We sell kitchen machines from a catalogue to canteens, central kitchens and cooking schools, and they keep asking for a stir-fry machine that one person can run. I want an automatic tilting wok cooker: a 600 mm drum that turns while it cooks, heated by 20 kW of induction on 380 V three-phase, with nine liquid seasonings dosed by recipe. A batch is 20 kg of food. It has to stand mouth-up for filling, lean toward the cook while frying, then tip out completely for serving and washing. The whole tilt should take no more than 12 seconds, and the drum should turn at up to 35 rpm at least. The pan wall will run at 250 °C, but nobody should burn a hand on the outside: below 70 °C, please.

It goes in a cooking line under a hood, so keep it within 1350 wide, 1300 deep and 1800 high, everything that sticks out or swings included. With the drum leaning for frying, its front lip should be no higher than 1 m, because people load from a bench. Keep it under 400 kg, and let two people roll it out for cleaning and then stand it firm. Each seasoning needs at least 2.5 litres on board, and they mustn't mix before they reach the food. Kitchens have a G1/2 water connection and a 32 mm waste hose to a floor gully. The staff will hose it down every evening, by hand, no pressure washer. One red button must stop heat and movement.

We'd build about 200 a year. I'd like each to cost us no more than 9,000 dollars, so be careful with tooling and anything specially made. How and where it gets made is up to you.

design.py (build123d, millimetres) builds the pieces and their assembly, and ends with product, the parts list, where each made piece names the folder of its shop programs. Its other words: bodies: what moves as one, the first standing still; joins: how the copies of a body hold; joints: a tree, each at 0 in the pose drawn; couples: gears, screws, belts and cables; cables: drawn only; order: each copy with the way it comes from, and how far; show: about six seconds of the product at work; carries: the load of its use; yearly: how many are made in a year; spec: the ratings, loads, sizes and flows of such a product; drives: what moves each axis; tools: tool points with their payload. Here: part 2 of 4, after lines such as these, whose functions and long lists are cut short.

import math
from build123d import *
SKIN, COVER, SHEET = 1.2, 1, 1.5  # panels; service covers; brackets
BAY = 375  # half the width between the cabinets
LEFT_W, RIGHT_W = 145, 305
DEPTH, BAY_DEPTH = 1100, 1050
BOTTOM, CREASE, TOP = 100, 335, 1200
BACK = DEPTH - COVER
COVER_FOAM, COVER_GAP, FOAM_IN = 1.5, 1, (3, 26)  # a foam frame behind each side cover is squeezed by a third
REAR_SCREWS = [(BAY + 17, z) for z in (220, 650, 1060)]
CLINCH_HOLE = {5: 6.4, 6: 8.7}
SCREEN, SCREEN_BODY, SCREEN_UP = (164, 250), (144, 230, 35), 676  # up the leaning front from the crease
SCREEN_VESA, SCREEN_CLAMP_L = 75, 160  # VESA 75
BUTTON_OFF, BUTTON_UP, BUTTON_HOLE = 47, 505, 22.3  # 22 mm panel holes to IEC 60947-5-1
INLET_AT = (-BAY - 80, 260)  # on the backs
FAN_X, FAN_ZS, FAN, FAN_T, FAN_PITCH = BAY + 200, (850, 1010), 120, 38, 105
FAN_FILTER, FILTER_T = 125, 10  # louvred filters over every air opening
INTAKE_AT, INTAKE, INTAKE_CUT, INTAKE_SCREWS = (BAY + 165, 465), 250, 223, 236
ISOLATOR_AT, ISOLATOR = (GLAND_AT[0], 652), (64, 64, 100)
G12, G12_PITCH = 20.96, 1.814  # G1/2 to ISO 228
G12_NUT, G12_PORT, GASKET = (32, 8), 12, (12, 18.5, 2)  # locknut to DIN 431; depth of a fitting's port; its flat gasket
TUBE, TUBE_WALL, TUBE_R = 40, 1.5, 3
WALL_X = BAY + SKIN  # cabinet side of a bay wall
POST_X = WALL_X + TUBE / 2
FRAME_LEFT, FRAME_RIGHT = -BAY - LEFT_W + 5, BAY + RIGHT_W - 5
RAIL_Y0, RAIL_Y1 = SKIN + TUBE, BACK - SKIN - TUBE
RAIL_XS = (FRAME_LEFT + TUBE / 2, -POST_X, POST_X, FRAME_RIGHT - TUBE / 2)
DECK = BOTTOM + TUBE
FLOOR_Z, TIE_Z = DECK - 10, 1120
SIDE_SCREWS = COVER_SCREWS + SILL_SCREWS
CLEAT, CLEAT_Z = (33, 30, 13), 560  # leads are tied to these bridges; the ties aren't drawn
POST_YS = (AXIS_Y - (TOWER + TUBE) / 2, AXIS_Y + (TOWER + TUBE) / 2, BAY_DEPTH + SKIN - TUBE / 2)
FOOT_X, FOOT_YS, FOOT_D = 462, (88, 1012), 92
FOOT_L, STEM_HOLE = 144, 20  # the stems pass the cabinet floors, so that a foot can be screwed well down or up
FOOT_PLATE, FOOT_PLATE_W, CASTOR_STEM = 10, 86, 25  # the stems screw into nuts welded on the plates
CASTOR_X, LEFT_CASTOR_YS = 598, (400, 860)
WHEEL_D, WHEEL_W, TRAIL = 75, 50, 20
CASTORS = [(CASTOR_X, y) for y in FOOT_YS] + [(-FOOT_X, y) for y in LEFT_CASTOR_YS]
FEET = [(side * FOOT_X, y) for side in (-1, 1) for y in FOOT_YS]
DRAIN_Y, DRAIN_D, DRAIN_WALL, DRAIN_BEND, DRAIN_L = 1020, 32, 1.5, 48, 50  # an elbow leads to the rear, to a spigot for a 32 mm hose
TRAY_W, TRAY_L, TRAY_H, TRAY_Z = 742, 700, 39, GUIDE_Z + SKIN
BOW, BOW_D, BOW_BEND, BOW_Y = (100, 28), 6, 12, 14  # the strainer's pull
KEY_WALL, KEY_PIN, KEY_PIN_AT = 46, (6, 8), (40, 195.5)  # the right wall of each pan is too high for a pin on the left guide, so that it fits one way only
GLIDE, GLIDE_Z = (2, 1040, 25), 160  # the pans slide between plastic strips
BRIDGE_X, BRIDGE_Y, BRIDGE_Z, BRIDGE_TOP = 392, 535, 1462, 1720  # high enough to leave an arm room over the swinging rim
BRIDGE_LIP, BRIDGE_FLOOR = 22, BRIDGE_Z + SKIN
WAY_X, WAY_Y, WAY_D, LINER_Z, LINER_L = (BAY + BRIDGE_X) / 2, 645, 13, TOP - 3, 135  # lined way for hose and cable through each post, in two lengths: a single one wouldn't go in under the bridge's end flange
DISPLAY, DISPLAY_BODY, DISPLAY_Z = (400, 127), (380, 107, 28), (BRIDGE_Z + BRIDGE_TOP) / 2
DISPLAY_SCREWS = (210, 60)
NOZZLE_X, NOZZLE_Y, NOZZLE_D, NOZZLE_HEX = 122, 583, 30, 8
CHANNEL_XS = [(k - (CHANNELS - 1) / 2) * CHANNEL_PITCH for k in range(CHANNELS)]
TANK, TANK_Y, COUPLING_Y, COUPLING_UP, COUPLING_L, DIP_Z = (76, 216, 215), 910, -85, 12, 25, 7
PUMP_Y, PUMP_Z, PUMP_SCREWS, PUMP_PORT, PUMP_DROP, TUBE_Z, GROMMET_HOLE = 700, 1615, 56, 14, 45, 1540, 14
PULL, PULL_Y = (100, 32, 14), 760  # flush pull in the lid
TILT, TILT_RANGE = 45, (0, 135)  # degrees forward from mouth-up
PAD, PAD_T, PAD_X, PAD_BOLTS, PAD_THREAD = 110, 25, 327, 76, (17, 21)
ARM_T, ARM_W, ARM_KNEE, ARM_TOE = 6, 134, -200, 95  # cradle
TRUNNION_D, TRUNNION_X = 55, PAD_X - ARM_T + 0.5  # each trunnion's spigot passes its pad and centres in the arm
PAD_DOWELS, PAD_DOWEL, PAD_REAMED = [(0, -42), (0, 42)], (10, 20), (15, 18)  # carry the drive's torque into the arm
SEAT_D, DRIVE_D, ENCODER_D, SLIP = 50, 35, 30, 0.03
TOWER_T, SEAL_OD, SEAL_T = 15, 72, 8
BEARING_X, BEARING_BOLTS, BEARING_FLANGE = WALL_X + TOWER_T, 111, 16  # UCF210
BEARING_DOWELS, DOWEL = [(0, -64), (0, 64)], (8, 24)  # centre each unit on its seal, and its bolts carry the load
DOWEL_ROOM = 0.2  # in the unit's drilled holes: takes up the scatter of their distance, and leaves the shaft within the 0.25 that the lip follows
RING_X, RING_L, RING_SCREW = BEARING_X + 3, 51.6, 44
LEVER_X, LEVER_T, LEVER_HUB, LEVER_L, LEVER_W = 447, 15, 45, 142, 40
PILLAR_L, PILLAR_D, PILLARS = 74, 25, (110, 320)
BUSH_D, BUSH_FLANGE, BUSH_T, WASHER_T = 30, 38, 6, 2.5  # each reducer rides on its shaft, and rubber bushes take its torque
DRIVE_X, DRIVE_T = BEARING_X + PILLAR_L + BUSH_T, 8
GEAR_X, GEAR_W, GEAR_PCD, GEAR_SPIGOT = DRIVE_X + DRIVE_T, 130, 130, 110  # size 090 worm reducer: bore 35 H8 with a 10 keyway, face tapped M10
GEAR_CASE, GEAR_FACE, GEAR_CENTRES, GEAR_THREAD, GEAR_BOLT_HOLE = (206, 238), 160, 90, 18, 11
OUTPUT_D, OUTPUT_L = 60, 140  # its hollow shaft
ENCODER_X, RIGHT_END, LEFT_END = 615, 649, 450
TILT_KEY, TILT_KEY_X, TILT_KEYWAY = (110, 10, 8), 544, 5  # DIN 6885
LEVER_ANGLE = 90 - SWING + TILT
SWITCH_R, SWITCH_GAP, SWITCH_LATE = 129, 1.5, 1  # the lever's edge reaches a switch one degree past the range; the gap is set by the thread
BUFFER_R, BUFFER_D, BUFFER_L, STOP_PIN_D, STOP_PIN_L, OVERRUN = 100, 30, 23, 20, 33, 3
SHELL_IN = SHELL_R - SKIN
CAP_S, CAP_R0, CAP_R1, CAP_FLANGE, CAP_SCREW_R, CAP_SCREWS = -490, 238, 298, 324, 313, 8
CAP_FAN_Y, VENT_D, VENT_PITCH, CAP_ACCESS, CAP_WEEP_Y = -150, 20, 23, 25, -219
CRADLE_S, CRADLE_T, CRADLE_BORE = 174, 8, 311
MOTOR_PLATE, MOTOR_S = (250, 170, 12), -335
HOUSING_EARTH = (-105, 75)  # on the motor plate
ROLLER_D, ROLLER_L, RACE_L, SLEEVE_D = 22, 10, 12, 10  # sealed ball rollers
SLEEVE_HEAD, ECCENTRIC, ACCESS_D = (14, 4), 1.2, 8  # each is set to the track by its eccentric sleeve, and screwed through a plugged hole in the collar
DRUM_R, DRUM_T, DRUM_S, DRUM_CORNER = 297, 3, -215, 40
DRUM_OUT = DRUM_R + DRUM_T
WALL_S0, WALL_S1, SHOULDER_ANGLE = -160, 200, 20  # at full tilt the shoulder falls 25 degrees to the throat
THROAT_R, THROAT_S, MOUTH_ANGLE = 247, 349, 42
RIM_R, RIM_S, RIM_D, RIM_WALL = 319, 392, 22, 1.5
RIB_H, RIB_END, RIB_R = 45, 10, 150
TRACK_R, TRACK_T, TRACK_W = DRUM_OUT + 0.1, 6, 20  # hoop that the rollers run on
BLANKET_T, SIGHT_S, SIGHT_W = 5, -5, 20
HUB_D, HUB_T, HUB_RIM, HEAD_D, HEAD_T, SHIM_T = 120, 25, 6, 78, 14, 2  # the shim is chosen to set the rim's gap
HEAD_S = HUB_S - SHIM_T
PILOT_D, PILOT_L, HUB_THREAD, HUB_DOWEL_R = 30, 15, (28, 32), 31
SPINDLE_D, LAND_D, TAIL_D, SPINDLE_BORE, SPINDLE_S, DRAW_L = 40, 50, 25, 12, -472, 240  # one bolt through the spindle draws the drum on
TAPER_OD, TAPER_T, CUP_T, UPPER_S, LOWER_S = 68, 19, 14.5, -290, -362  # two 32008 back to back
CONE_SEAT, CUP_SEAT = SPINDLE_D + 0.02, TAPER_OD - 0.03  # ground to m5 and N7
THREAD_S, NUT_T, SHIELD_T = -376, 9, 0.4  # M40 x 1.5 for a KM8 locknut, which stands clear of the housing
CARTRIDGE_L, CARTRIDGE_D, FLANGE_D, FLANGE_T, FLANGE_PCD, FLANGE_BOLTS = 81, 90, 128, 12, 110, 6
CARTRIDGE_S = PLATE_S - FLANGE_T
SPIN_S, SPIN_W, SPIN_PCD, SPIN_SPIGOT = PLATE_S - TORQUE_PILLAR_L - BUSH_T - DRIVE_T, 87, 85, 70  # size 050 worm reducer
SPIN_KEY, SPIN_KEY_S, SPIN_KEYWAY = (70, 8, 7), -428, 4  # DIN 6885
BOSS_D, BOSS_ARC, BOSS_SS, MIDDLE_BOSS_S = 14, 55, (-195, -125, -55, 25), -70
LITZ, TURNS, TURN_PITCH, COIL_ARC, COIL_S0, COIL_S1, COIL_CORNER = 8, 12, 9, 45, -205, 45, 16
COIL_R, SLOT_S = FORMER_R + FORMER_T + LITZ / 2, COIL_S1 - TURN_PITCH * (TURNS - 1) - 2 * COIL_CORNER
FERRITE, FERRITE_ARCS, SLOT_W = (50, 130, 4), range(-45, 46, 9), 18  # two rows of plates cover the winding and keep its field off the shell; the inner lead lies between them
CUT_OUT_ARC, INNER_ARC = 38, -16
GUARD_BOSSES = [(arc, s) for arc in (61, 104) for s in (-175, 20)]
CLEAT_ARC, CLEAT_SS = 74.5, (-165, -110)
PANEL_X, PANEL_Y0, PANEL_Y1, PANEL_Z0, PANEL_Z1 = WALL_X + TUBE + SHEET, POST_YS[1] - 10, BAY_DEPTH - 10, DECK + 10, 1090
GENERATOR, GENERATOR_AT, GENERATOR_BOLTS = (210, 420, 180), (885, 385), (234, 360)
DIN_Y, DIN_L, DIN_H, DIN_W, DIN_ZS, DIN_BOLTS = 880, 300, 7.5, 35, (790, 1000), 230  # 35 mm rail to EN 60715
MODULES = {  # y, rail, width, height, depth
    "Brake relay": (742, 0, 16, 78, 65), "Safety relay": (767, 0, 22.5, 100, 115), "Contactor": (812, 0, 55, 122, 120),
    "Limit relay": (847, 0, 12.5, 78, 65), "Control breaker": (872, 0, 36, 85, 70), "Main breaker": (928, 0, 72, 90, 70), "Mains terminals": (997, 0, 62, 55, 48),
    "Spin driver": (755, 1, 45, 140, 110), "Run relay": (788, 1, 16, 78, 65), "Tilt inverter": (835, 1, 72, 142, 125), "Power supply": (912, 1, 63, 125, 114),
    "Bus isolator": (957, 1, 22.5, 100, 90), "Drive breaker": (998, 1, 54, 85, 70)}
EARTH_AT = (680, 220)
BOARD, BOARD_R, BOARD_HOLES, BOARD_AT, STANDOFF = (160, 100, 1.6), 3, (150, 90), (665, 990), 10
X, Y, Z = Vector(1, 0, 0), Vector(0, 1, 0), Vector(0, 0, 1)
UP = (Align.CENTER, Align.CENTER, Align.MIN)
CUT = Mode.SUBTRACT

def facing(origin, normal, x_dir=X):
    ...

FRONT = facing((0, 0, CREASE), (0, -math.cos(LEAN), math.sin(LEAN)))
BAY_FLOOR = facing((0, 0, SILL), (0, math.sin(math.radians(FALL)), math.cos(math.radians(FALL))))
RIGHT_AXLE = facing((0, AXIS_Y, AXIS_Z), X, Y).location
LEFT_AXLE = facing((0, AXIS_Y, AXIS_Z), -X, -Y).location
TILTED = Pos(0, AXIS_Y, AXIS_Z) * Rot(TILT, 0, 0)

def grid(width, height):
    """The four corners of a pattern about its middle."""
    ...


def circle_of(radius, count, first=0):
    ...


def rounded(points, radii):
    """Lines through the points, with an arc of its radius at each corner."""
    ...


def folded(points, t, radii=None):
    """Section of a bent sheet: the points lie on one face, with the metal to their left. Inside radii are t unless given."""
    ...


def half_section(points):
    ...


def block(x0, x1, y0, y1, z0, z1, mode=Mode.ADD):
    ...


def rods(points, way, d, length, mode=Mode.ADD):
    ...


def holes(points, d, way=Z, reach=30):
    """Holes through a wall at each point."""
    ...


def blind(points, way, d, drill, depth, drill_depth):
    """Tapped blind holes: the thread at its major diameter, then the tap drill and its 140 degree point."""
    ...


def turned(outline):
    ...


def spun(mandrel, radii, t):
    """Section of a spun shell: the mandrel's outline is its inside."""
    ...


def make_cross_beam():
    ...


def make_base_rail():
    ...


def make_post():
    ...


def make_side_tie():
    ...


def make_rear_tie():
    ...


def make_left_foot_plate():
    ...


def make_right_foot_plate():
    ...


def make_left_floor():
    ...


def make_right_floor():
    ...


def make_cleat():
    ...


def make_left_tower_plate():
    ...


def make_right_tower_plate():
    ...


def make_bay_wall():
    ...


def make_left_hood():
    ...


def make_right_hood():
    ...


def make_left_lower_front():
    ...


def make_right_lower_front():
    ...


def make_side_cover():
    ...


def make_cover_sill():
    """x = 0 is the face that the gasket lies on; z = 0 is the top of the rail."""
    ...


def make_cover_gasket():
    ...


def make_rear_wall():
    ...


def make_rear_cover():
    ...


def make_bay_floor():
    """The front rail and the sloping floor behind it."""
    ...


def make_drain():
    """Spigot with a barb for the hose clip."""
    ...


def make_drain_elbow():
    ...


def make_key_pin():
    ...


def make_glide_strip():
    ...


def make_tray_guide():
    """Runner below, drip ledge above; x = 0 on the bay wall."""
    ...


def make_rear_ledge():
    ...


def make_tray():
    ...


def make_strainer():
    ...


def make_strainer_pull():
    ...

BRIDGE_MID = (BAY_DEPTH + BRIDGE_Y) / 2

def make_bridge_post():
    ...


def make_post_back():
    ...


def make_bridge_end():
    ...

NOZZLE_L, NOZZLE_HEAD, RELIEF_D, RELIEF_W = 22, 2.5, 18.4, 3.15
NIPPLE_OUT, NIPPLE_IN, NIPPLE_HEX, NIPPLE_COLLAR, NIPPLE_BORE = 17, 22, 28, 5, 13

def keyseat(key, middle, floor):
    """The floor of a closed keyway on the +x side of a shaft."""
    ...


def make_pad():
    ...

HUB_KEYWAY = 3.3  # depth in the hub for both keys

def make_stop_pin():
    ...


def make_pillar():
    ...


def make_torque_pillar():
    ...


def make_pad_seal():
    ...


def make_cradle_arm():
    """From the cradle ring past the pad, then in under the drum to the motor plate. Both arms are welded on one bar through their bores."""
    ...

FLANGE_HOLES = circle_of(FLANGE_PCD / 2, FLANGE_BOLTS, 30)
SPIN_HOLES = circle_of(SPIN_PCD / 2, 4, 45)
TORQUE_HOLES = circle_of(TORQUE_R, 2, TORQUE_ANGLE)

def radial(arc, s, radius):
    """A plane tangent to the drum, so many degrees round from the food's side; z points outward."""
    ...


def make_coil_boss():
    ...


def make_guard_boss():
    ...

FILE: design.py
SLEEVE_L = SLEEVE_HEAD[1] + RACE_L - 0.2  # short of the ring, so that the screw clamps the roller's race
SLEEVE = [(0, 0), (SLEEVE_HEAD[0] / 2, 0), (SLEEVE_HEAD[0] / 2, SLEEVE_HEAD[1]), ((SLEEVE_D - SLIP) / 2, SLEEVE_HEAD[1]), ((SLEEVE_D - SLIP) / 2, SLEEVE_L, 0.4), (0, SLEEVE_L)]


def make_roller_sleeve():
    """z = 0 is the top of its hexagon."""
    with BuildPart() as part:
        revolve(half_section([(min(p[0], SLEEVE_HEAD[0] / 2 - 0.5), *p[1:]) for p in SLEEVE]), Axis.Z)
        with BuildSketch():
            RegularPolygon(SLEEVE_HEAD[0] / 2, 6, major_radius=False)
        extrude(amount=SLEEVE_HEAD[1])
        holes([(ECCENTRIC, 0, 0)], 5.3)
    return part.part


# ---------------------------------------------------------------- drum and spin joint

DRUM_BASE = ([(0, 0), (DRUM_R, 0), (DRUM_R, WALL_S0 - DRUM_S)], [DRUM_CORNER])
SHOULDER_BEND, ROOT_FACE = DRUM_T, 0.2  # the bevel's tip is dressed for the weld


def shoulder_outline():
    """The cone ends at the throat; the flat that holds it for spinning is cut away, which leaves a bevel for the weld and no ledge."""
    a = math.radians(SHOULDER_ANGLE)
    corner = THROAT_R - SHOULDER_BEND * math.tan(math.pi / 4 - a / 2) * math.sin(a)
    lip = math.sqrt((SHOULDER_BEND + DRUM_T) ** 2 - (SHOULDER_BEND * math.cos(a)) ** 2) - SHOULDER_BEND - ROOT_FACE
    return THROAT_S - lip, ([(THROAT_R - 15, 0), (corner, 0), (DRUM_R, (DRUM_R - corner) / math.tan(a)), (DRUM_R, THROAT_S - lip - WALL_S1)], [SHOULDER_BEND, 20])


def mouth_outline():
    """The cone rises from the throat and ends where its underside touches the rim."""
    a = math.radians(MOUTH_ANGLE)
    off = RIM_D / 2 + DRUM_T
    r, z = RIM_R - off * math.sin(a), RIM_S + off * math.cos(a) - THROAT_S - DRUM_T
    return [(THROAT_R, 0), (r - z / math.tan(a), 0), (r, z)], [8]


SHOULDER_H, SHOULDER = shoulder_outline()
MOUTH = mouth_outline()


def make_drum_base():
    """Closed and smooth inside; the hub is welded on from below."""
    with BuildPart() as part:
        revolve(spun(*DRUM_BASE, DRUM_T), Axis.Z)
    return part.part


def make_drum_wall():
    with BuildPart() as part:
        with BuildSketch():
            Circle(DRUM_OUT)
            Circle(DRUM_R, mode=CUT)
        extrude(amount=WALL_S1 - WALL_S0)  # rolled, its seam welded and ground flush
    return part.part


def make_drum_track():
    with BuildPart() as part:
        with BuildSketch():
            Circle(TRACK_R + TRACK_T)
            Circle(TRACK_R, mode=CUT)
        extrude(amount=TRACK_W)
    return part.part


def make_drum_shoulder():
    with BuildPart() as part:
        revolve(spun(*SHOULDER, DRUM_T), Axis.Z)
        holes([(0, 0, 0)], 2 * THROAT_R)
        split(bisect_by=Plane.XY.offset(SHOULDER_H - THROAT_S))
    return part.part


def make_drum_mouth():
    with BuildPart() as part:
        revolve(spun(*MOUTH, DRUM_T), Axis.Z)
    return part.part


def make_drum_rim():
    with BuildPart() as part:
        with BuildSketch(Plane.XZ):
            with Locations((RIM_R, 0)):
                Circle(RIM_D / 2)
                Circle(RIM_D / 2 - RIM_WALL, mode=CUT)
        revolve(axis=Axis.Z)
    return part.part


def make_drum_rib():
    """Lifts the food and lets it fall. It runs down the wall (x), round the corner and in over the base (y)."""
    length, reach = WALL_S1 - RIB_END - DRUM_S, DRUM_R - RIB_R
    with BuildPart() as part:
        with BuildSketch() as outline:
            Polygon((0, 0), (length, 0), (length - RIB_H, RIB_H), (RIB_H, RIB_H), (RIB_H, reach - RIB_H), (0, reach), align=None)
            fillet(outline.vertices().filter_by(lambda v: min(v.X, v.Y) > 1), 30)
            fillet(outline.vertices().filter_by(lambda v: max(v.X, v.Y) < 1), DRUM_CORNER)
        extrude(amount=DRUM_T)
    return part.part


HUB_DOWELS = circle_of(HUB_DOWEL_R, 2, 90)
PILOT_Z, HUB_DOWEL_HOLE = 1 - SHIM_T - PILOT_L, (DOWEL[0] + 0.2, 14)
HUB = [(0, PILOT_Z), (PILOT_D / 2 - 0.05, PILOT_Z, 1), (PILOT_D / 2 - 0.05, 0), (HEAD_D / 2, 0, 0.5), (HEAD_D / 2, HUB_T - HUB_RIM),
       (HUB_D / 2, HUB_T - HUB_RIM, 1), (HUB_D / 2, HUB_T, 0.5), (0, HUB_T)]


def make_hub():
    with BuildPart() as part:
        revolve(half_section(HUB), Axis.Z)
        blind([(0, 0, PILOT_Z)], Z, 10, 8.5, *HUB_THREAD)
        rods(HUB_DOWELS, Z, *HUB_DOWEL_HOLE, CUT)
    return part.part


def make_drum_shim():
    with BuildPart() as part:
        with BuildSketch():
            Circle(HEAD_D / 2)
            Circle(PILOT_D / 2 + 0.2, mode=CUT)
            with Locations(*HUB_DOWELS):
                Circle(DOWEL[0] / 2 + 0.25, mode=CUT)
        extrude(amount=SHIM_T)
    return part.part


NECK = (LOWER_S - 2, LOWER_S + 1.15, SPINDLE_D - 2.4)  # thread relief: from, to, diameter
SPINDLE = [(p[0], p[1] - SPINDLE_S, *p[2:]) for p in [
    (SPINDLE_BORE / 2, SPINDLE_S), ((TAIL_D - SLIP) / 2, SPINDLE_S, 1), ((TAIL_D - SLIP) / 2, THREAD_S), (SPINDLE_D / 2, THREAD_S, 1.2), (SPINDLE_D / 2, NECK[0]),
    (NECK[2] / 2, NECK[0]), (NECK[2] / 2, NECK[1]), (CONE_SEAT / 2, NECK[1]), (CONE_SEAT / 2, UPPER_S), (LAND_D / 2, UPPER_S, 1), (LAND_D / 2, HEAD_S - HEAD_T),
    (HEAD_D / 2, HEAD_S - HEAD_T, 0.5), (HEAD_D / 2, HEAD_S, 0.5), (PILOT_D / 2, HEAD_S, 1), (PILOT_D / 2, HEAD_S - PILOT_L), (SPINDLE_BORE / 2, HEAD_S - PILOT_L)]]


def make_spindle():
    with BuildPart() as part:
        revolve(half_section(SPINDLE), Axis.Z)
        extrude(keyseat(SPIN_KEY, SPIN_KEY_S - SPINDLE_S, TAIL_D / 2 - SPIN_KEYWAY), amount=SPIN_KEYWAY, dir=X, mode=CUT)
        holes([(x, y, HEAD_S - SPINDLE_S) for x, y in HUB_DOWELS], DOWEL[0])
    return part.part


CUP_ZS = (LOWER_S + TAPER_T - CARTRIDGE_S, UPPER_S - TAPER_T - CARTRIDGE_S)  # the shoulders for the cups
WEB_D = 60
CARTRIDGE = [(CUP_SEAT / 2, 0, 1), (FLANGE_D / 2, 0, 0.5), (FLANGE_D / 2, FLANGE_T, 0.5), (CARTRIDGE_D / 2 - SLIP, FLANGE_T), (CARTRIDGE_D / 2 - SLIP, CARTRIDGE_L, 1),
             (CUP_SEAT / 2, CARTRIDGE_L, 1), (CUP_SEAT / 2, CUP_ZS[1]), (WEB_D / 2, CUP_ZS[1]), (WEB_D / 2, CUP_ZS[0]), (CUP_SEAT / 2, CUP_ZS[0])]


def make_bearing_housing():
    """Goes in from the end cap's side, with its bearings and spindle."""
    with BuildPart() as part:
        revolve(half_section(CARTRIDGE), Axis.Z)
        holes(FLANGE_HOLES, 9)
    return part.part


# ---------------------------------------------------------------- electrics that the maker builds

GENERATOR_HOLES = [(GENERATOR_AT[0] + u, GENERATOR_AT[1] + v) for u, v in grid(*GENERATOR_BOLTS)]
DIN_HOLES = [(DIN_Y + side * DIN_BOLTS / 2, z) for z in DIN_ZS for side in (-1, 1)]
STANDOFF_HOLES = [(BOARD_AT[0] + v, BOARD_AT[1] + u) for u, v in grid(*BOARD_HOLES)]


def make_mounting_plate():
    with BuildPart() as part:
        with BuildSketch(Plane.YZ):
            with Locations(((PANEL_Y0 + PANEL_Y1) / 2, (PANEL_Z0 + PANEL_Z1) / 2)):
                RectangleRounded(PANEL_Y1 - PANEL_Y0, PANEL_Z1 - PANEL_Z0, 5)
            for points, d in ((GENERATOR_HOLES, CLINCH_HOLE[6]), (DIN_HOLES, CLINCH_HOLE[5]), (STANDOFF_HOLES, 4.2), ([EARTH_AT], 6)):
                with Locations(*points):
                    Circle(d / 2, mode=CUT)
        extrude(amount=-SHEET)
    return part.part


def make_io_board():
    """Ten switched 24 V outputs, seven inputs and RS485; one in the cabinet and one in the bridge."""
    with BuildPart() as part:
        with BuildSketch():
            RectangleRounded(*BOARD[:2], BOARD_R)
            with Locations(*grid(*BOARD_HOLES)):
                Circle(3.2 / 2, mode=CUT)
        extrude(amount=BOARD[2])
    return part.part


# ---------------------------------------------------------------- standard parts

def screw(d, length, head, socket):
    """head: its outline (r, z) from the bearing face up; socket: across flats, depth."""
    with BuildPart() as part:
        revolve(half_section([(0, -length), (d / 2, -length, min(0.6, 0.12 * d)), (d / 2, 0), *head, (0, head[-1][1])]), Axis.Z)
        with BuildSketch(Plane.XY.offset(head[-1][1])):
            RegularPolygon(socket[0] / 2, 6, major_radius=False)
        extrude(amount=-socket[1], mode=CUT)
    return part.part


def button_screw(d, length):
    return screw(d, length, [(0.95 * d, 0), (0.95 * d, 0.08 * d), (0.86 * d, 0.22 * d), (0.39 * d, 0.55 * d)], (0.6 * d, 0.3 * d))


def cap_screw(d, length):
    r = {5: 4.25, 8: 6.5, 10: 8, 12: 9}[d]
    return screw(d, length, [(r, 0), (r, 0.9 * d), (0.89 * r, d)], (0.78 * d, 0.55 * d))


def pan_screw(d, length):
    return screw(d, length, [(2.8, 0), (2.8, 1.08), (1.6, 2.4)], (1.8, 1.3))


def set_screw(d, length):
    with BuildPart() as part:
        revolve(half_section([(0, -length), (d / 2, -length, min(0.6, 0.12 * d)), (d / 2, 0), (0, 0)]), Axis.Z)
        with BuildSketch():
            RegularPolygon(d / 4, 6, major_radius=False)
        extrude(amount=-0.39 * min(length, 1.5 * d), mode=CUT)
    return part.part


def hexagon(flats, height):
    with BuildPart() as part:
        with BuildSketch():
            RegularPolygon(flats / 2, 6, major_radius=False)
        extrude(amount=height)
        c = 0.08 * flats
        revolve(half_section([(0, 0), (flats / 2 + c, 0, c * 0.9), (flats / 2 + c, height, c * 0.9), (0, height)]), Axis.Z, mode=Mode.INTERSECT)
    return part.part


def hex_bolt(d, length):
    with BuildPart() as part:
        add(hexagon(*{6: (10, 4), 8: (13, 5.3), 10: (16, 6.4), 14: (21, 8.8)}[d]))
        revolve(half_section([(0, -length), (d / 2, -length, 0.6), (d / 2, 0), (0, 0)]), Axis.Z)
    return part.part


def nut(d, flats, height):
    with BuildPart() as part:
        add(hexagon(flats, height))
        holes([(0, 0, 0)], d)
    return part.part


def sleeve(bore, d, length):
    return turned([(bore / 2, 0), (d / 2, 0), (d / 2, length), (bore / 2, length)])


def clinch_nut(d):
    r, h, shank = *{5: (4.35, 2), 6: (5.5, 4)}[d], CLINCH_HOLE[d] / 2
    return turned([(d / 2, -0.9), (shank, -0.9), (shank, 0), (r, 0), (r, h), (d / 2, h)])


def make_earth_stud():
    return turned([(0, 0), (3, 0), (3, 16, 0.6), (0, 16)])


def key(size, shaft, depth):
    with BuildPart() as part:
        extrude(keyseat(size, 0, shaft / 2 - depth), amount=size[2], dir=X)
    return part.part


def dowel(d, length):
    return turned([(0, 0), (d / 2, 0, 0.1 * d), (d / 2, length, 0.1 * d), (0, length)])


def make_rubber_bush():
    """One half of a mount, bonded on a steel tube; z = 0 on the plate that it grips."""
    return turned([(6.5, -DRIVE_T / 2), (BUSH_D / 2, -DRIVE_T / 2, 1), (BUSH_D / 2, 0), (BUSH_FLANGE / 2, 0), (BUSH_FLANGE / 2, BUSH_T, 2), (6.5, BUSH_T)])


def blanking_plug(d):
    """Pushed in by its tapered lip; z = 0 on the outer face of the sheet."""
    r = d / 2
    return turned([(0, -SKIN - 2), (r - 0.5, -SKIN - 2), (r + 0.5, -SKIN - 0.5), (r + 0.5, -SKIN), (r, -SKIN), (r, 0), (r + 1, 0), (r + 1, 1.5, 0.5), (0, 1.5)])


def make_roller():
    z0, z1 = (RACE_L - ROLLER_L) / 2, (RACE_L + ROLLER_L) / 2
    return turned([(7.05, z0), (ROLLER_D / 2, z0, 1), (ROLLER_D / 2, z1, 1), (7.05, z1), (7.05, z1 - 2), (8.55, z1 - 2), (8.55, z0 + 2), (7.05, z0 + 2)])


def make_roller_race():
    """Inner ring with its two rows of balls."""
    return turned([(SLEEVE_D / 2, 0, 0.3), (7, 0), (7, 3.05), (8.5, 3.05), (8.5, RACE_L - 3.05), (7, RACE_L - 3.05), (7, RACE_L), (SLEEVE_D / 2, RACE_L, 0.3)])


def make_grease_shield():
    """Clamped on the cone; its edge runs on the cup."""
    lip = TAPER_T - CUP_T - 0.1
    return turned([(SPINDLE_D / 2 + 0.05, -SHIELD_T), (29, -SHIELD_T), (33.3, 2), (33.3, lip), (32.9, lip), (32.9, 2.2), (28.9, 0), (SPINDLE_D / 2 + 0.05, 0)])


def lip_seal(bore, d):
    r, outer = bore / 2, d / 2
    return turned([(r, 4.5), (r + 1.5, 1), (r + 1.5, 0), (outer, 0), (outer, SEAL_T, 0.5), (outer - 2, SEAL_T), (outer - 2, 2), (r + 3.5, 2), (r + 3, 7), (r + 1.5, 7), (r, 5.5)])


def make_taper_cone():
    """Inner ring with its rollers; z = 0 is the large face."""
    return turned([(SPINDLE_D / 2, 0, 1), (27.5, 0), (27.5, 3), (31.9, TAPER_T - CUP_T), (28.4, TAPER_T - 1), (24.5, TAPER_T - 1), (24.5, TAPER_T), (SPINDLE_D / 2, TAPER_T, 0.5)])


def make_taper_cup():
    return turned([(32, TAPER_T - CUP_T), (TAPER_OD / 2, TAPER_T - CUP_T), (TAPER_OD / 2, TAPER_T, 1), (28.25, TAPER_T)])


def make_spindle_nut():
    with BuildPart() as part:
        revolve(half_section([(SPINDLE_D / 2, 0), (29, 0), (29, 6), (25, NUT_T), (SPINDLE_D / 2, NUT_T)]), Axis.Z)
        with PolarLocations(29, 4):
            Box(5, 6, 3 * NUT_T, mode=CUT)
    return part.part


def make_bearing_unit():
    with BuildPart() as part:
        with BuildSketch():
            RectangleRounded(143, 143, 16)
        extrude(amount=BEARING_FLANGE)
        revolve(half_section([(0, 0), (56, 0), (56, 40, 5), (0, 40)]), Axis.Z)
        holes([(0, 0, 0)], 63.2, reach=50)
        holes(grid(BEARING_BOLTS, BEARING_BOLTS), 16)
        holes(BEARING_DOWELS, DOWEL[0] + DOWEL_ROOM)
    return part.part


def make_bearing_ring():
    with BuildPart() as part:
        revolve(half_section([(SEAT_D / 2, 0, 0.5), (31.5, 0), (31.5, RING_L), (SEAT_D / 2, RING_L, 0.5)]), Axis.Z)
        rods([(0, 0, RING_SCREW)], Y, 8, 40, CUT)
    return part.part


def hollow_shaft(bore, d, length, width):
    with BuildPart() as part:
        with BuildSketch():
            Circle(d / 2)
            Circle(bore / 2, mode=CUT)
            Rectangle(bore / 2 + HUB_KEYWAY, width, align=(Align.MIN, Align.CENTER), mode=CUT)
        extrude(amount=length)
        add(Pos(0, 0, length / 2 - 10) * sleeve(d - 1, d + 30, 20))  # seat of the worm wheel
    return part.part


GEAR_HOLES = circle_of(GEAR_PCD / 2, 4, 45)
TILT_MOTOR = (168, GEAR_W / 2 + 40)  # its upright axis: behind the tilt axis, and out from the drive plate
MOTOR_TOP = -GEAR_CENTRES - 50  # the first stage's lower face
TERMINAL_TOP = MOTOR_TOP - 55


def make_tilt_gearmotor():
    """Size 090 worm stage, size 040 first stage behind it, brake motor hanging below; z = 0 on the drive plate."""
    mid, (u, w), (length, height) = GEAR_W / 2, TILT_MOTOR, GEAR_CASE
    with BuildPart() as part:
        with BuildSketch(Plane.XY.offset(4)):
            with Locations((0, (length - height) / 2)):
                RectangleRounded(length, height, 22)
        extrude(amount=GEAR_W - 8)
        rods([(0, 0, 0)], Z, GEAR_FACE, GEAR_W)
        rods([(0, 0, 0)], -Z, GEAR_SPIGOT, 3)
        rods([(-length / 2 - 6, -GEAR_CENTRES, mid)], X, 76, length + 33)
        block(u - 39, u + 39, MOTOR_TOP, MOTOR_TOP + 100, mid - 50, mid + 71)
        rods([(u, MOTOR_TOP, w)], -Y, 60, 14)
        rods([(u, MOTOR_TOP - 14, w)], -Y, 140, 10)
        rods([(u, MOTOR_TOP - 24, w)], -Y, 118, 165)
        with Locations(Plane((u, MOTOR_TOP - 110, w), z_dir=Y)), PolarLocations(61, 16):
            Box(10, 3, 140)  # cooling fins
        rods([(u, MOTOR_TOP - 189, w)], -Y, 134, 95)  # brake and fan cowl
        block(u + 50, u + 105, TERMINAL_TOP - 80, TERMINAL_TOP, w - 40, w + 40)  # terminal box
        holes([(0, 0, mid)], OUTPUT_D + 0.2, reach=mid + 5)
        holes([(0, 0, mid)], OUTPUT_D + 30.4, reach=10.1)
        rods([(x, y, 0) for x, y in GEAR_HOLES], Z, 10, GEAR_THREAD, CUT)
        rods([(x, y, GEAR_W) for x, y in GEAR_HOLES], -Z, 10, GEAR_THREAD, CUT)
    return part.part


def make_tilt_output():
    return hollow_shaft(DRIVE_D, OUTPUT_D, OUTPUT_L, TILT_KEY[1])


SPIN_WORM_Y, SPIN_MOTOR_X, PLUG_L = 50, -208, 36
SPIN_SOCKET = facing((SPIN_MOTOR_X + 18, SPIN_WORM_Y - 47, -SPIN_W / 2), -Y)


def make_spin_gearmotor():
    """Size 050 worm stage with its motor lying along -x; z = 0 on the torque arm."""
    mid = -SPIN_W / 2
    with BuildPart() as part:
        with BuildSketch(Plane.XY.offset(-3)):
            with Locations((0, 12)):
                RectangleRounded(120, 144, 14)
        extrude(amount=6 - SPIN_W)
        rods([(0, 0, 0)], -Z, 102, SPIN_W)
        rods([(0, 0, 0)], Z, SPIN_SPIGOT - 0.05, 2.5)
        rods([(64, SPIN_WORM_Y, mid)], -X, 56, 140)
        block(-72, -80, SPIN_WORM_Y - 41, SPIN_WORM_Y + 41, mid - 41, mid + 41)
        rods([(-80, SPIN_WORM_Y, mid)], -X, 82, -SPIN_MOTOR_X - 80)
        rods([SPIN_SOCKET.origin], Y, 27, 12)
        rods([SPIN_SOCKET.origin], -Y, 23, 10)
        holes([(0, 0, mid)], 40.2, reach=SPIN_W)
        holes([(0, 0, mid)], 70.4, reach=10.1)
        rods([(x, y, 0) for x, y in SPIN_HOLES], -Z, 8, 13, CUT)
    return part.part


def make_motor_plug():
    return turned([(0, 10), (11.5, 10), (11.5, 0), (13.5, 0), (13.5, 16), (11, 16), (11, PLUG_L, 3), (0, PLUG_L)])


def make_spin_output():
    return hollow_shaft(TAIL_D, 40, SPIN_W + 5, SPIN_KEY[1])


ENCODER_Z, HUB_SCREW = ENCODER_X + 2 - GEAR_X - GEAR_W, 29


def make_encoder():
    """z = 0 on the reducer, to which its tether is screwed."""
    with BuildPart() as part:
        rods([(0, 0, ENCODER_Z)], Z, 78, 24)
        with BuildSketch():
            SlotOverall(GEAR_PCD + 24, 24, rotation=45)
            Circle(39)
            Circle(OUTPUT_D / 2 + 3, mode=CUT)
        extrude(amount=2)
        add(Pos(0, 0, 2) * sleeve(OUTPUT_D + 6, 78, ENCODER_Z - 2))
        holes([(0, 0, 0)], 40.2, reach=50)
        holes(GEAR_HOLES[::2], GEAR_BOLT_HOLE)
    return part.part


def make_encoder_hub():
    with BuildPart() as part:
        add(sleeve(ENCODER_D, 40, HUB_SCREW + 4))
        rods([(0, 0, HUB_SCREW)], Y, 4, 30, CUT)
    return part.part


def make_limit_switch():
    return turned([(0, -6), (6, -6), (6, 30), (4.5, 30), (4.5, 38), (0, 38)])


def make_buffer():
    """Stretched over its pin."""
    bore = STOP_PIN_D / 2 - 0.2
    return turned([(bore, 0), (BUFFER_D / 2, 0, 2), (BUFFER_D / 2, BUFFER_L), (bore, BUFFER_L, 1)])


SENSOR_L = 17


def infrared_head():
    """The flange with the lens lies on the drum's side of the guard; the lead leaves sideways."""
    return turned([(0, -1.5), (7.5, -1.5), (7.5, 0), (6, 0), (6, 10), (5, 10), (5, SENSOR_L), (0, SENSOR_L)])


def make_cut_out():
    return turned([(0, 0), (8, 0), (8, 8, 1), (0, 8)])


def coil_path():
    """Rounds of litz wire from the outside in: an arc along the top, a straight side, an arc along the bottom, a side."""
    step, edges = math.degrees(TURN_PITCH / COIL_R), []
    spot = lambda arc, s: radial(arc, s, COIL_R).origin
    sides = [(side * (COIL_ARC - step * k), COIL_S0 + TURN_PITCH * k, COIL_S1 - TURN_PITCH * (k + (side < 0))) for k in range(TURNS) for side in (1, -1)]
    sides[-2:] = [(sides[-2][0], SLOT_S, sides[-2][2])]  # the last round ends between the rows of ferrite
    last = (-COIL_ARC, COIL_S1)
    for arc, low, high in sides:
        s0, s1 = (high, low) if arc > 0 else (low, high)
        out = radial(arc, 0, COIL_R).x_dir * math.copysign(COIL_CORNER, arc)
        edges.append((Edge.make_three_point_arc(spot(*last), spot(0, s0), spot(arc, s0)), radial(last[0], 0, 0).z_dir))
        edges += [(e, radial(arc, 0, 0).z_dir) for e in rounded([spot(arc, s0), spot(arc, s0) + out, spot(arc, s1) + out, spot(arc, s1)], [COIL_CORNER] * 2)]
        last = (arc, s1)
    return edges + [(Edge.make_three_point_arc(spot(*last), spot(0, SLOT_S), spot(INNER_ARC, SLOT_S)), radial(last[0], 0, 0).z_dir)]


def make_coil():
    runs = []
    for edge, out in coil_path():
        face = facing(edge @ 0, edge % 0, out) * Face(Wire.make_polygon([(LITZ / 2 * u, LITZ / 2 * v) for u, v in ((-1, -1), (1, -1), (1, 1), (-1, 1))]))
        if edge.geom_type == GeomType.LINE:
            runs.append(Solid.extrude(face, edge @ 1 - edge @ 0))
        else:
            runs.append(Solid.revolve(face, math.degrees(edge.length / edge.radius), Axis(edge.arc_center, (edge @ 0 - edge.arc_center).cross(edge % 0))))
    with BuildPart() as part:
        add(runs[0].fuse(*runs[1:], glue=True, tol=1e-4))
    return part.part


def make_ferrite():
    with BuildPart() as part:
        Box(*FERRITE, align=UP)
    return part.part


def make_blanket():
    """Round the base and the heated wall, up to the bare ring."""
    with BuildPart() as part:
        revolve(spun([(HUB_D / 2 + 4, DRUM_S - DRUM_T), (DRUM_OUT, DRUM_S - DRUM_T), (DRUM_OUT, SIGHT_S - SIGHT_W / 2)], [DRUM_CORNER + DRUM_T], BLANKET_T), Axis.Z)
    return part.part


def make_wall_blanket():
    return sleeve(2 * DRUM_OUT, 2 * (DRUM_OUT + BLANKET_T), CRADLE_S - SIGHT_S - SIGHT_W / 2)

def make_neck_blanket():
    """On the shoulder's cone; z as on the shoulder."""
    a, (r, z) = math.radians(SHOULDER_ANGLE), SHOULDER[0][2]
    foot, slope = Vector(r + DRUM_T * math.cos(a), z - DRUM_T * math.sin(a)), Vector(math.sin(a), math.cos(a))
    with BuildPart() as part:
        revolve(spun([foot - slope * 138, foot - slope * 4], [], BLANKET_T), Axis.Z)
    return part.part


LUG_T, LUG_L = 1, 18


def make_lug():
    """Ring terminal M6; its barrel points along x."""
    with BuildPart() as part:
        Cylinder(6, LUG_T, align=UP)
        block(0, LUG_L, -3, 3, 0, LUG_T)
        rods([(9, 0, 3.2)], X, 6, LUG_L - 9)
        holes([(0, 0, 0)], 6.4)
    return part.part


def make_pull():
    with BuildPart() as part:
        with BuildSketch():
            RectangleRounded(PULL[0] + 10, PULL[1] + 10, 11)
        extrude(amount=0.8)
        with BuildSketch():
            RectangleRounded(*PULL[:2], 6)
        extrude(amount=-PULL[2])
        with BuildSketch(Plane.XY.offset(1 - PULL[2])):
            RectangleRounded(PULL[0] - 2, PULL[1] - 2, 5)
        extrude(amount=PULL[2], mode=CUT)
        block(6 - PULL[0] / 2, PULL[0] / 2 - 6, -PULL[1] / 2, 10 - PULL[1] / 2, 0, 0.8)  # lip for the fingers
    return part.part


def make_fan():
    with BuildPart() as part:
        with BuildSketch():
            RectangleRounded(FAN, FAN, 7)
            Circle(FAN / 2 - 2, mode=CUT)
            with Locations(*grid(FAN_PITCH, FAN_PITCH)):
                Circle(2, mode=CUT)
        extrude(amount=FAN_T)
        rods([(0, 0, 2)], Z, 42, FAN_T - 2)
        with Locations((0, 0, FAN_T - 1.5)), PolarLocations(0, 2, angular_range=180):
            Box(FAN - 2, 5, 3)
        with Locations((0, 0, 11)), PolarLocations(37, 7):
            Box(36, 24, 1.5, rotation=(35, 0, 0))
    return part.part


def air_filter(size, opening, screws, d):
    """Louvres that shed water, over a mat that isn't drawn: simplified. z = 0 on the sheet, y up."""
    with BuildPart() as part:
        with BuildSketch():
            RectangleRounded(size, size, 6)
        extrude(amount=FILTER_T)
        with Locations((0, 0, FILTER_T / 2)), GridLocations(1, 12, 1, int(opening // 12)):
            Box(opening, 7, 3 * FILTER_T, rotation=(35, 0, 0), mode=CUT)
        holes(grid(screws, screws), d)
    return part.part


def make_isolator():
    """Behind the sheet, with its threaded bush through it; z = 0 on the sheet's inner face."""
    with BuildPart() as part:
        block(-ISOLATOR[0] / 2, ISOLATOR[0] / 2, -ISOLATOR[1] / 2, ISOLATOR[1] / 2, -ISOLATOR[2], 0)
        rods([(0, 0, 0)], Z, BUTTON_D, 9)
    return part.part


def make_isolator_handle():
    with BuildPart() as part:
        Cylinder(ISOLATOR[0] / 2, 12, align=UP)
        block(-6, 6, -28, 28, 12, 26)
        rods([(0, 0, 0)], Z, BUTTON_D, 10, CUT)
    return part.part


def make_foot():
    return turned([(0, 0), (FOOT_D / 2, 0, 1), (FOOT_D / 2, 12, 1), (8, 13), (8, FOOT_L, 1), (0, FOOT_L)])


CASTOR_H = BOTTOM - FOOT_PLATE


def make_castor():
    """Swivel with its threaded stem, fork and axle; the wheel trails toward +y."""
    half = WHEEL_W / 2 + 1.5
    with BuildPart() as part:
        rods([(0, 0, CASTOR_H)], Z, 16, CASTOR_STEM)
        with Locations((0, 0, CASTOR_H - 7)):
            add(hexagon(30, 7))
        rods([(0, 0, CASTOR_H - 11)], Z, 54, 4)
        block(-half - 2.5, half + 2.5, -24, 36, CASTOR_H - 13, CASTOR_H - 10.5)
        for side in (-1, 1):
            with BuildSketch(Plane.YZ.offset(side * half)):
                Polygon((-24, CASTOR_H - 12), (TRAIL - 10, WHEEL_D / 2 - 10), (TRAIL + 10, WHEEL_D / 2 - 10), (36, CASTOR_H - 12), align=None)
            extrude(amount=side * 2.5)
        rods([(-half - 12, TRAIL, WHEEL_D / 2)], X, 10, 2 * half + 16)
        with Locations(facing((-half - 2.5, TRAIL, WHEEL_D / 2), -X, Y)):
            add(hexagon(16, 7))
    return part.part


def make_castor_wheel():
    with BuildPart() as part:
        Cylinder(WHEEL_D / 2, WHEEL_W)
        fillet(part.edges().filter_by(GeomType.CIRCLE), 9)
        holes([(0, 0, 0)], 10.1)
    return part.part


BEZEL, LCD_T, FOAM, FOAM_GAP = 3.5, 1, 2, 1.35  # the foam behind each bezel is squeezed by a third


def screen(size, corner, body, screws, picture):
    """Bezel in front of z = 0, body behind."""
    with BuildPart() as part:
        with BuildSketch(Plane.XY.offset(FOAM_GAP)):
            RectangleRounded(*size, corner)
        extrude(amount=BEZEL - FOAM_GAP)
        with BuildSketch(Plane.XY.offset(FOAM_GAP)):
            RectangleRounded(*body[:2], 6)
        extrude(amount=-FOAM_GAP - body[2])
        with BuildSketch(Plane.XY.offset(BEZEL)):
            RectangleRounded(*picture)
        extrude(amount=-LCD_T, mode=CUT)
        rods([(x, y, -body[2]) for x, y in screws], Z, 4, 9, CUT)
    return part.part


SCREEN_LCD, DISPLAY_LCD = (144, 228, 6), (384, 113, 1)  # width, height, corner


def make_touchscreen():
    return screen(SCREEN, 13, SCREEN_BODY, grid(SCREEN_VESA, SCREEN_VESA), SCREEN_LCD)


def make_display():
    return screen(DISPLAY, 1.5, DISPLAY_BODY, grid(*DISPLAY_SCREWS), DISPLAY_LCD)


def foam_frame(size, corner, body):
    with BuildPart() as part:
        with BuildSketch():
            RectangleRounded(size[0] - 2, size[1] - 2, corner)
            RectangleRounded(body[0] + 3, body[1] + 3, 6, mode=CUT)
        extrude(amount=FOAM)
    return part.part


def glass(size):
    with BuildPart() as part:
        with BuildSketch():
            RectangleRounded(*size)
        extrude(amount=LCD_T)
    return part.part


BUTTON_D, STOP_DEEP, POWER_DEEP = 22, 48, 34


def make_stop_button():
    return turned([(0, -STOP_DEEP), (9, -STOP_DEEP), (9, -14), (BUTTON_D / 2, -14), (BUTTON_D / 2, 0), (14.5, 0), (14.5, 6), (9, 6), (9, 12),
                   (17.5, 12), (17.5, 18), (14, 21), (7, 23), (0, 23.5)])


def make_power_button():
    return turned([(0, -POWER_DEEP), (9, -POWER_DEEP), (9, -14), (BUTTON_D / 2, -14), (BUTTON_D / 2, 0), (12.5, 0), (12.5, 2, 1), (9.5, 2), (9.5, 1), (8, 1), (8, 2), (0, 2)])


CORD_D = 22


def make_gland():
    with BuildPart() as part:
        add(hexagon(36, 6))
        revolve(half_section([(0, -12), (16, -12), (16, 6), (18, 6), (18, 24, 4), (0, 24)]), Axis.Z)
        holes([(0, 0, 0)], CORD_D)
    return part.part


def make_data_socket():
    return turned([(0, -16), (8, -16), (8, 0), (10, 0), (10, 4), (6, 4), (6, 14), (4, 14), (4, 6), (0, 6)])


def make_tank():
    with BuildPart() as part:
        Box(*TANK, align=UP)
        fillet(part.edges(), 10)
        with BuildSketch(Plane.XY.offset(4)):
            RectangleRounded(TANK[0] - 4, TANK[1] - 4, 12)
        extrude(amount=TANK[2] - 8, mode=CUT)
        rods([(0, -30, TANK[2])], Z, 52, 18)  # filler cap
        port = Vector(PUMP_PORT, COUPLING_Y, TANK[2] + COUPLING_UP)
        rods([(port.X, port.Y, TANK[2])], Z, 16, COUPLING_UP + 8)  # quick coupling, just under the lid
        rods([port], -Y, 12, COUPLING_L)
        rods([port], -Z, 8, port.Z - DIP_Z)  # dip tube
        rods([port + Z * 3], -Z, 4, port.Z + 3 - DIP_Z, CUT)
        rods([port], -Y, 3.5, COUPLING_L, CUT)
    return part.part


PUMP_HEAD, PUMP_MOTOR = 40, 72


def make_pump():
    """Head in front of z = 0, motor behind, both ports below."""
    with BuildPart() as part:
        revolve(half_section([(0, -PUMP_MOTOR), (21, -PUMP_MOTOR, 2), (21, 0), (36, 0), (36, PUMP_HEAD, 4), (0, PUMP_HEAD)]), Axis.Z)
        rods([(side * PUMP_PORT, 0, PUMP_HEAD * 0.7) for side in (-1, 1)], -Y, 9, PUMP_DROP)
        rods([(0, side * PUMP_SCREWS / 2, 0) for side in (-1, 1)], Z, 4, 9, CUT)
    return part.part


def make_grommet():
    """Pushed in by its tapered lip; z = 0 on the far face of the sheet."""
    r = GROMMET_HOLE / 2
    return turned([(4, -2), (r - 0.5, -2), (r + 0.8, -0.5), (r + 0.8, 0), (r, 0), (r, SHEET), (r + 1.5, SHEET), (r + 1.5, SHEET + 2, 1), (4, SHEET + 2)])


CHECK_L = 22


def make_check_valve():
    with BuildPart() as part:
        add(hexagon(8, 6))
        revolve(half_section([(0, -5), (3, -5), (3, 6), (4, 6), (4, 15), (2.5, 15), (2.5, CHECK_L), (0, CHECK_L)]), Axis.Z)
        holes([(0, 0, 0)], 3)
    return part.part


HOSE_D, ELBOW_H = 10, 24
PORT_FLOOR = 0.85 * GASKET[2]  # a locknut clamps the sheet, so that each fitting stops on its gasket alone


def make_water_elbow():
    with BuildPart() as part:
        add(hexagon(26, 16))
        rods([(0, 0, 16)], Z, 22, 18)
        rods([(0, 0, ELBOW_H)], X, 18, 30)
        rods([(0, 0, 0)], Z, G12, G12_PORT, CUT)
        rods([(0, 0, 0)], Z, 8, ELBOW_H + 4, CUT)
        rods([(0, 0, ELBOW_H)], X, 8, 30, CUT)
    return part.part


VALVE_L = 70


def make_water_valve():
    """Screwed onto the nipple at z = 0; the hose leaves at the far end, the coil stands up."""
    with BuildPart() as part:
        add(hexagon(27, 18))
        rods([(0, 0, 18)], Z, 26, VALVE_L - 18)
        block(-14, 14, 10, 50, 24, 54)
        rods([(0, 0, 0)], Z, G12, G12_PORT, CUT)
        rods([(0, 0, 0)], Z, 8, VALVE_L, CUT)
    return part.part


def make_din_rail():
    with BuildPart() as part:
        w, h = DIN_W / 2, DIN_H - 1
        extrude(Plane.YZ * folded([(-w, h), (-13.5, h), (-13.5, 0), (13.5, 0), (13.5, h), (w, h)], 1, [0.5] * 4), amount=DIN_L / 2, both=True)
        holes([(side * DIN_BOLTS / 2, 0, 0) for side in (-1, 1)], 5.5)
    return part.part


def module(name):
    """Switchgear clipped on a rail; z = 0 is the rail's face."""
    width, height, depth = MODULES[name][2:]
    with BuildPart() as part:
        block(-width / 2, width / 2, -height / 2, height / 2, -5, depth * 0.7)
        block(-width / 2, width / 2, -height / 4, height / 4, 0, depth)
        block(-width, width, -DIN_W / 2, DIN_W / 2, -6, 0, CUT)
        poles = max(round(width / 18), 1)
        rods([(width / poles * (k + 0.5) - width / 2, side * height * 0.38, depth * 0.7) for k in range(poles) for side in (-1, 1)], -Z, 6, 4, CUT)
    return part.part


def make_generator():
    width, height, depth = GENERATOR
    with BuildPart() as part:
        block(-width / 2 - 22, width / 2 + 22, -height / 2, height / 2, 0, 2)
        block(-width / 2, width / 2, -height / 2, height / 2, 0, depth)
        with Locations((0, 0, depth)), GridLocations(12, 240, 15, 2):
            Box(5, 110, 6, mode=CUT)  # louvres over its own fans
        holes(grid(*GENERATOR_BOLTS), 7)
    return part.part


# ---------------------------------------------------------------- places

def on(origin, normal, x_dir=None):
    return Plane(origin=origin, z_dir=normal, x_dir=x_dir).location


LEVER = RIGHT_AXLE * Rot(0, 0, LEVER_ANGLE)
LEFT_PIN = LEFT_AXLE * Rot(0, 0, -TILT)
PADS = [TILTED * on((side * PAD_X, 0, 0), side * X, Y) for side in (-1, 1)]
GEAR = RIGHT_AXLE * Pos(0, 0, GEAR_X)
TOUCH = FRONT.location * Pos(BAY + RIGHT_W / 2, SCREEN_UP)
STOP, POWER = (FRONT.location * Pos(BAY + RIGHT_W / 2 + side * BUTTON_OFF, BUTTON_UP) for side in (1, -1))
SIGN = on((0, BRIDGE_Y, DISPLAY_Z), -Y, X)
SIGN_CLAMP = SIGN * Pos(0, 0, -DISPLAY_BODY[2])
BOARDS = [on((PANEL_X - SHEET + STANDOFF, *BOARD_AT), X, Z), SIGN_CLAMP * Pos(0, 0, -STANDOFF) * Rot(0, 180, 0)]
PUMPS = [on((x, PUMP_Y, PUMP_Z), Y, -X) for x in CHANNEL_XS]
FANS = [on((FAN_X, BACK - SKIN, z), -Y, X) for z in FAN_ZS] + [TILTED * Pos(0, CAP_FAN_Y, CAP_S + SKIN)]
VALVE = on((INLET_AT[0], BACK - NIPPLE_IN - PORT_FLOOR + G12_PORT, INLET_AT[1]), -Y, X)
INTAKE_PLACE, ISOLATOR_PLACE = on((INTAKE_AT[0], BACK, INTAKE_AT[1]), Y, -X), on((ISOLATOR_AT[0], BACK - SKIN, ISOLATOR_AT[1]), Y, -X)
FAN_FILTERS = [place * on((0, 0, -SKIN), -Z, -X) for place in FANS]
COVER_XS = ((-1, BAY + LEFT_W), (1, BAY + RIGHT_W))
AXLES = (LEFT_AXLE, RIGHT_AXLE)
LINER_ENDS = {-1: LEFT_END + 2, 1: RIGHT_END + 2}
SWITCH_Z = LEVER_X + LEVER_T + SWITCH_GAP + 6 - GEAR_X
ELBOW = Pos(-NOZZLE_X, NOZZLE_Y, BRIDGE_Z + NOZZLE_L + PORT_FLOOR - G12_PORT) * Rot(0, 0, 180)
DOSER = Pos(NOZZLE_X, NOZZLE_Y, BRIDGE_FLOOR)
SUMP = BAY_FLOOR.location * Pos(0, DRAIN_Y, -SKIN)
LUGS = [on((PANEL_X, *EARTH_AT), X, Z), TILTED * Pos(*HOUSING_EARTH, MOTOR_S) * Rot(0, 0, 180)]
PAD_HEADS = [place * Pos(x, y, -ARM_T) * Rot(180, 0, 0) for place in PADS for x, y in grid(PAD_BOLTS, PAD_BOLTS)]
DRAW_HEAD = TILTED * on((0, 0, SPINDLE_S), -Z)
LOCK_T = 2
SPIN_GEAR = TILTED * Pos(0, 0, SPIN_S)
MOUNTS = [GEAR * Pos(x, y) for x, y in grid(*PILLARS)] + [SPIN_GEAR * on((x, y, 0), -Z) for x, y in TORQUE_HOLES]  # on the face toward the reducer
GUARD_SEATS = [(side * arc, s) for side in (-1, 1) for arc, s in GUARD_BOSSES]
WINDING_R = math.hypot(COIL_R + LITZ / 2, COIL_CORNER + LITZ / 2) + 0.02  # over the straight sides
FERRITE_SEATS = [radial(arc, SLOT_S + row * (SLOT_W + FERRITE[1]) / 2 + (BOSS_D + 2) * (arc == 0 and row > 0), COIL_R + LITZ / 2 if abs(arc) < 30 else WINDING_R)
                 for row in (-1, 1) for arc in FERRITE_ARCS]
CLEAT_YS, CLEAT_X = {-1: POST_YS[1], 1: POST_YS[0]}, WALL_X + TUBE
EARTH_Y, ARM_SLOPE = 13, PAD_X - ARM_KNEE - ARM_T * math.sqrt(2)  # on the inner face of an arm's slope, X - S is this
SHELL_CLEATS = [radial(side * CLEAT_ARC, s, math.sqrt(SHELL_IN ** 2 - (CLEAT[0] / 2) ** 2)) for side in (-1, 1) for s in CLEAT_SS]
ARM_CLEAT = facing((255 - ARM_SLOPE, EARTH_Y, -255), X + Z, Y)


def clipped(name):
    y, rail = MODULES[name][:2]
    return on((PANEL_X + DIN_H, y, DIN_ZS[rail]), X, Y)


if __name__ == "__main__":
    beam, rail, post, tie = make_cross_beam(), make_base_rail(), make_post(), make_side_tie()
    left_plate, right_plate, wall, cover, guide = make_left_foot_plate(), make_right_foot_plate(), make_bay_wall(), make_side_cover(), make_tray_guide()
    bridge_post, post_back, bridge_end, cover_sill, cleat = make_bridge_post(), make_post_back(), make_bridge_end(), make_cover_sill(), make_cleat()
    pad, pillar, arm, boss, roller, roller_sleeve, board = make_pad(), make_pillar(), make_cradle_arm(), make_coil_boss(), make_roller(), make_roller_sleeve(), make_io_board()
    foot, castor, wheel, tank, pump, check, fan = make_foot(), make_castor(), make_castor_wheel(), make_tank(), make_pump(), make_check_valve(), make_fan()
    unit, inner, cone, cup, ferrite, din = make_bearing_unit(), make_bearing_ring(), make_taper_cone(), make_taper_cup(), make_ferrite(), make_din_rail()
    switch, buffer, grommet, wall_seal = make_limit_switch(), make_buffer(), make_grommet(), lip_seal(TRUNNION_D, SEAL_OD)
    m3x6, m4x8, m4x10, m4x20 = pan_screw(3, 6), button_screw(4, 8), button_screw(4, 10), button_screw(4, 20)
    m5x6, m5x8, m5x10, m5x16 = button_screw(5, 6), button_screw(5, 8), button_screw(5, 10), button_screw(5, 16)
    m6x10, m10x16, m10x20, m10x25, m14x30 = hex_bolt(6, 10), hex_bolt(10, 16), hex_bolt(10, 20), hex_bolt(10, 25), hex_bolt(14, 30)
    cap5x25, cap8x20, cap8x25, cap12x60, cap12x110 = cap_screw(5, 25), cap_screw(8, 20), cap_screw(8, 25), cap_screw(12, 60), cap_screw(12, 110)
    clinch5, clinch6, standoff, grub8 = clinch_nut(5), clinch_nut(6), sleeve(3, 4.2, STANDOFF), set_screw(8, 8)
    washer5, washer12, dowel8, dowel10 = sleeve(5.3, 10, 1), sleeve(13, 24, WASHER_T), dowel(*DOWEL), dowel(*PAD_DOWEL)
    foot_nut, switch_nut, button_nut, pipe_nut = nut(16, 24, 8), nut(12, 18, 6), nut(BUTTON_D, 26, 4), nut(G12, *G12_NUT)
    weld_nut, lock_washer, gasket, liner = nut(16, 24, 14.8), sleeve(10.7, 16.6, LOCK_T), sleeve(*GASKET), sleeve(11, WAY_D + 0.4, LINER_L)
    stop_pin, lug, torque_pillar, guard_boss, race, bush = make_stop_pin(), make_lug(), make_torque_pillar(), make_guard_boss(), make_roller_race(), make_rubber_bush()
    cover_gasket, glide, pad_seal, head, plug = make_cover_gasket(), make_glide_strip(), make_pad_seal(), infrared_head(), blanking_plug(ACCESS_D)
    fan_filter = air_filter(FAN_FILTER, FAN_PITCH - 9, FAN_PITCH, 4.5)
    bearings = [TILTED * Pos(0, 0, UPPER_S) * Rot(180, 0, 0), TILTED * Pos(0, 0, LOWER_S)]
    shoulder = TILTED * Pos(0, 0, SHOULDER_H) * Rot(180, 0, 0)

    assembly = Compound(children=[
        *[on((FRAME_LEFT, y, DECK - TUBE / 2), X, Y) * beam for y in (RAIL_Y0 - TUBE / 2, RAIL_Y1 + TUBE / 2)],  # Cross beam
        *[on((x, RAIL_Y0, DECK - TUBE / 2), Y, X) * rail for x in RAIL_XS],  # Base rail
        *[Pos(side * POST_X, y, DECK) * post for side in (-1, 1) for y in POST_YS],  # Post
        *[on((side * POST_X, POST_YS[1] + TUBE / 2, TIE_Z), Y, X) * tie for side in (-1, 1)],  # Side tie
        on((-POST_X - TUBE / 2, POST_YS[2] + TUBE, TIE_Z), X, Y) * make_rear_tie(),  # Rear tie-1
        *[Pos(-FOOT_X, y, CASTOR_H) * left_plate for y in FOOT_YS + LEFT_CASTOR_YS],  # Left foot plate
        *[Pos(FOOT_X, y, CASTOR_H) * right_plate for y in FOOT_YS],  # Right foot plate
        Pos(sum(RAIL_XS[:2]) / 2, (RAIL_Y0 + RAIL_Y1) / 2, FLOOR_Z) * make_left_floor(),  # Left floor-1
        Pos(sum(RAIL_XS[2:]) / 2, (RAIL_Y0 + RAIL_Y1) / 2, FLOOR_Z) * make_right_floor(),  # Right floor-1
        LEFT_AXLE * Pos(0, 0, WALL_X) * make_left_tower_plate(),  # Left tower plate-1
        RIGHT_AXLE * Pos(0, 0, WALL_X) * make_right_tower_plate(),  # Right tower plate-1
        *[on((side * CLEAT_X, y, CLEAT_Z), side * X, Y) * cleat for side, y in CLEAT_YS.items()],  # Cleat
        *[Pos(side * (x - COVER - COVER_GAP), BACK / 2, DECK) * Rot(0, 0, 90 - 90 * side) * cover_sill for side, x in COVER_XS],  # Cover sill
        *[Pos(x, 0, 0) * wall for x in (-WALL_X, BAY)],  # Bay wall
        make_bay_floor(),  # Bay floor-1
        make_rear_wall(),  # Rear wall-1
        SUMP * make_drain_elbow(),  # Drain elbow-1
        SUMP * on((0, DRAIN_BEND, -DRAIN_BEND), Y) * make_drain(),  # Drain-1
        *[Pos(side * BAY, BAY_DEPTH / 2, 0) * Rot(0, 0, 90 + 90 * side) * guide for side in (-1, 1)],  # Tray guide
        on((SKIN - BAY, *KEY_PIN_AT), X) * make_key_pin(),  # Key pin-1
        *[Pos(side * (BAY - SKIN - GLIDE[0] / 2), BAY_DEPTH / 2, GLIDE_Z) * glide for side in (-1, 1)],  # Glide strip
        Pos(0, BAY_DEPTH, 0) * make_rear_ledge(),  # Rear ledge-1
        Pos(0, 0, TRAY_Z) * make_tray(),  # Tray-1
        Pos(0, TRAY_L, TRAY_Z) * make_strainer(),  # Strainer-1
        Pos(0, TRAY_L + BOW_Y, TRAY_Z + SKIN) * make_strainer_pull(),  # Strainer pull-1
        Pos(-BAY, 0, 0) * make_left_hood(),  # Left hood-1
        Pos(BAY, 0, 0) * make_right_hood(),  # Right hood-1
        Pos(-BAY, 0, 0) * make_left_lower_front(),  # Left lower front-1
        Pos(BAY, 0, 0) * make_right_lower_front(),  # Right lower front-1
        *[Pos(x, 0, 0) * cover for x in (-BAY - LEFT_W, BAY + RIGHT_W - COVER)],  # Side cover
        *[Pos(x, 0, 0) * cover_gasket for x in (COVER - BAY - LEFT_W, BAY + RIGHT_W - COVER - COVER_FOAM)],  # Cover gasket
        Pos(0, DEPTH, 0) * make_rear_cover(),  # Rear cover-1
        *[on((side * (x - COVER - COVER_GAP - SKIN), y, z), -side * X) * clinch5 for side, x in COVER_XS for y, z in SIDE_SCREWS],  # Cover nut
        *[on((side * x, BACK - SKIN, z), -Y) * clinch5 for side in (-1, 1) for x, z in REAR_SCREWS],  # Cover nut
        *[on((side * x, y, z), side * X) * m5x6 for side, x in COVER_XS for y, z in SIDE_SCREWS],  # Cover screw
        *[on((side * x, DEPTH, z), Y) * m5x6 for side in (-1, 1) for x, z in REAR_SCREWS],  # Cover screw
        *[Pos(x, y, BOTTOM) * Rot(0, 0, 30) * weld_nut for x, y in FEET + CASTORS],  # Weld nut
        *[Pos(x, y, 0) * foot for x, y in FEET],  # Foot
        *[Pos(x, y, CASTOR_H - 8) * foot_nut for x, y in FEET],  # Foot nut
        *[Pos(x, y, 0) * castor for x, y in CASTORS],  # Castor
        *[on((x, y + TRAIL, WHEEL_D / 2), X) * wheel for x, y in CASTORS],  # Castor wheel

        *[Pos(side * BAY, BRIDGE_MID, TOP) * Rot(0, 0, 90 - 90 * side) * bridge_post for side in (-1, 1)],  # Bridge post
        *[Pos(side * BRIDGE_X, BRIDGE_MID, TOP) * Rot(0, 0, 90 - 90 * side) * post_back for side in (-1, 1)],  # Post back
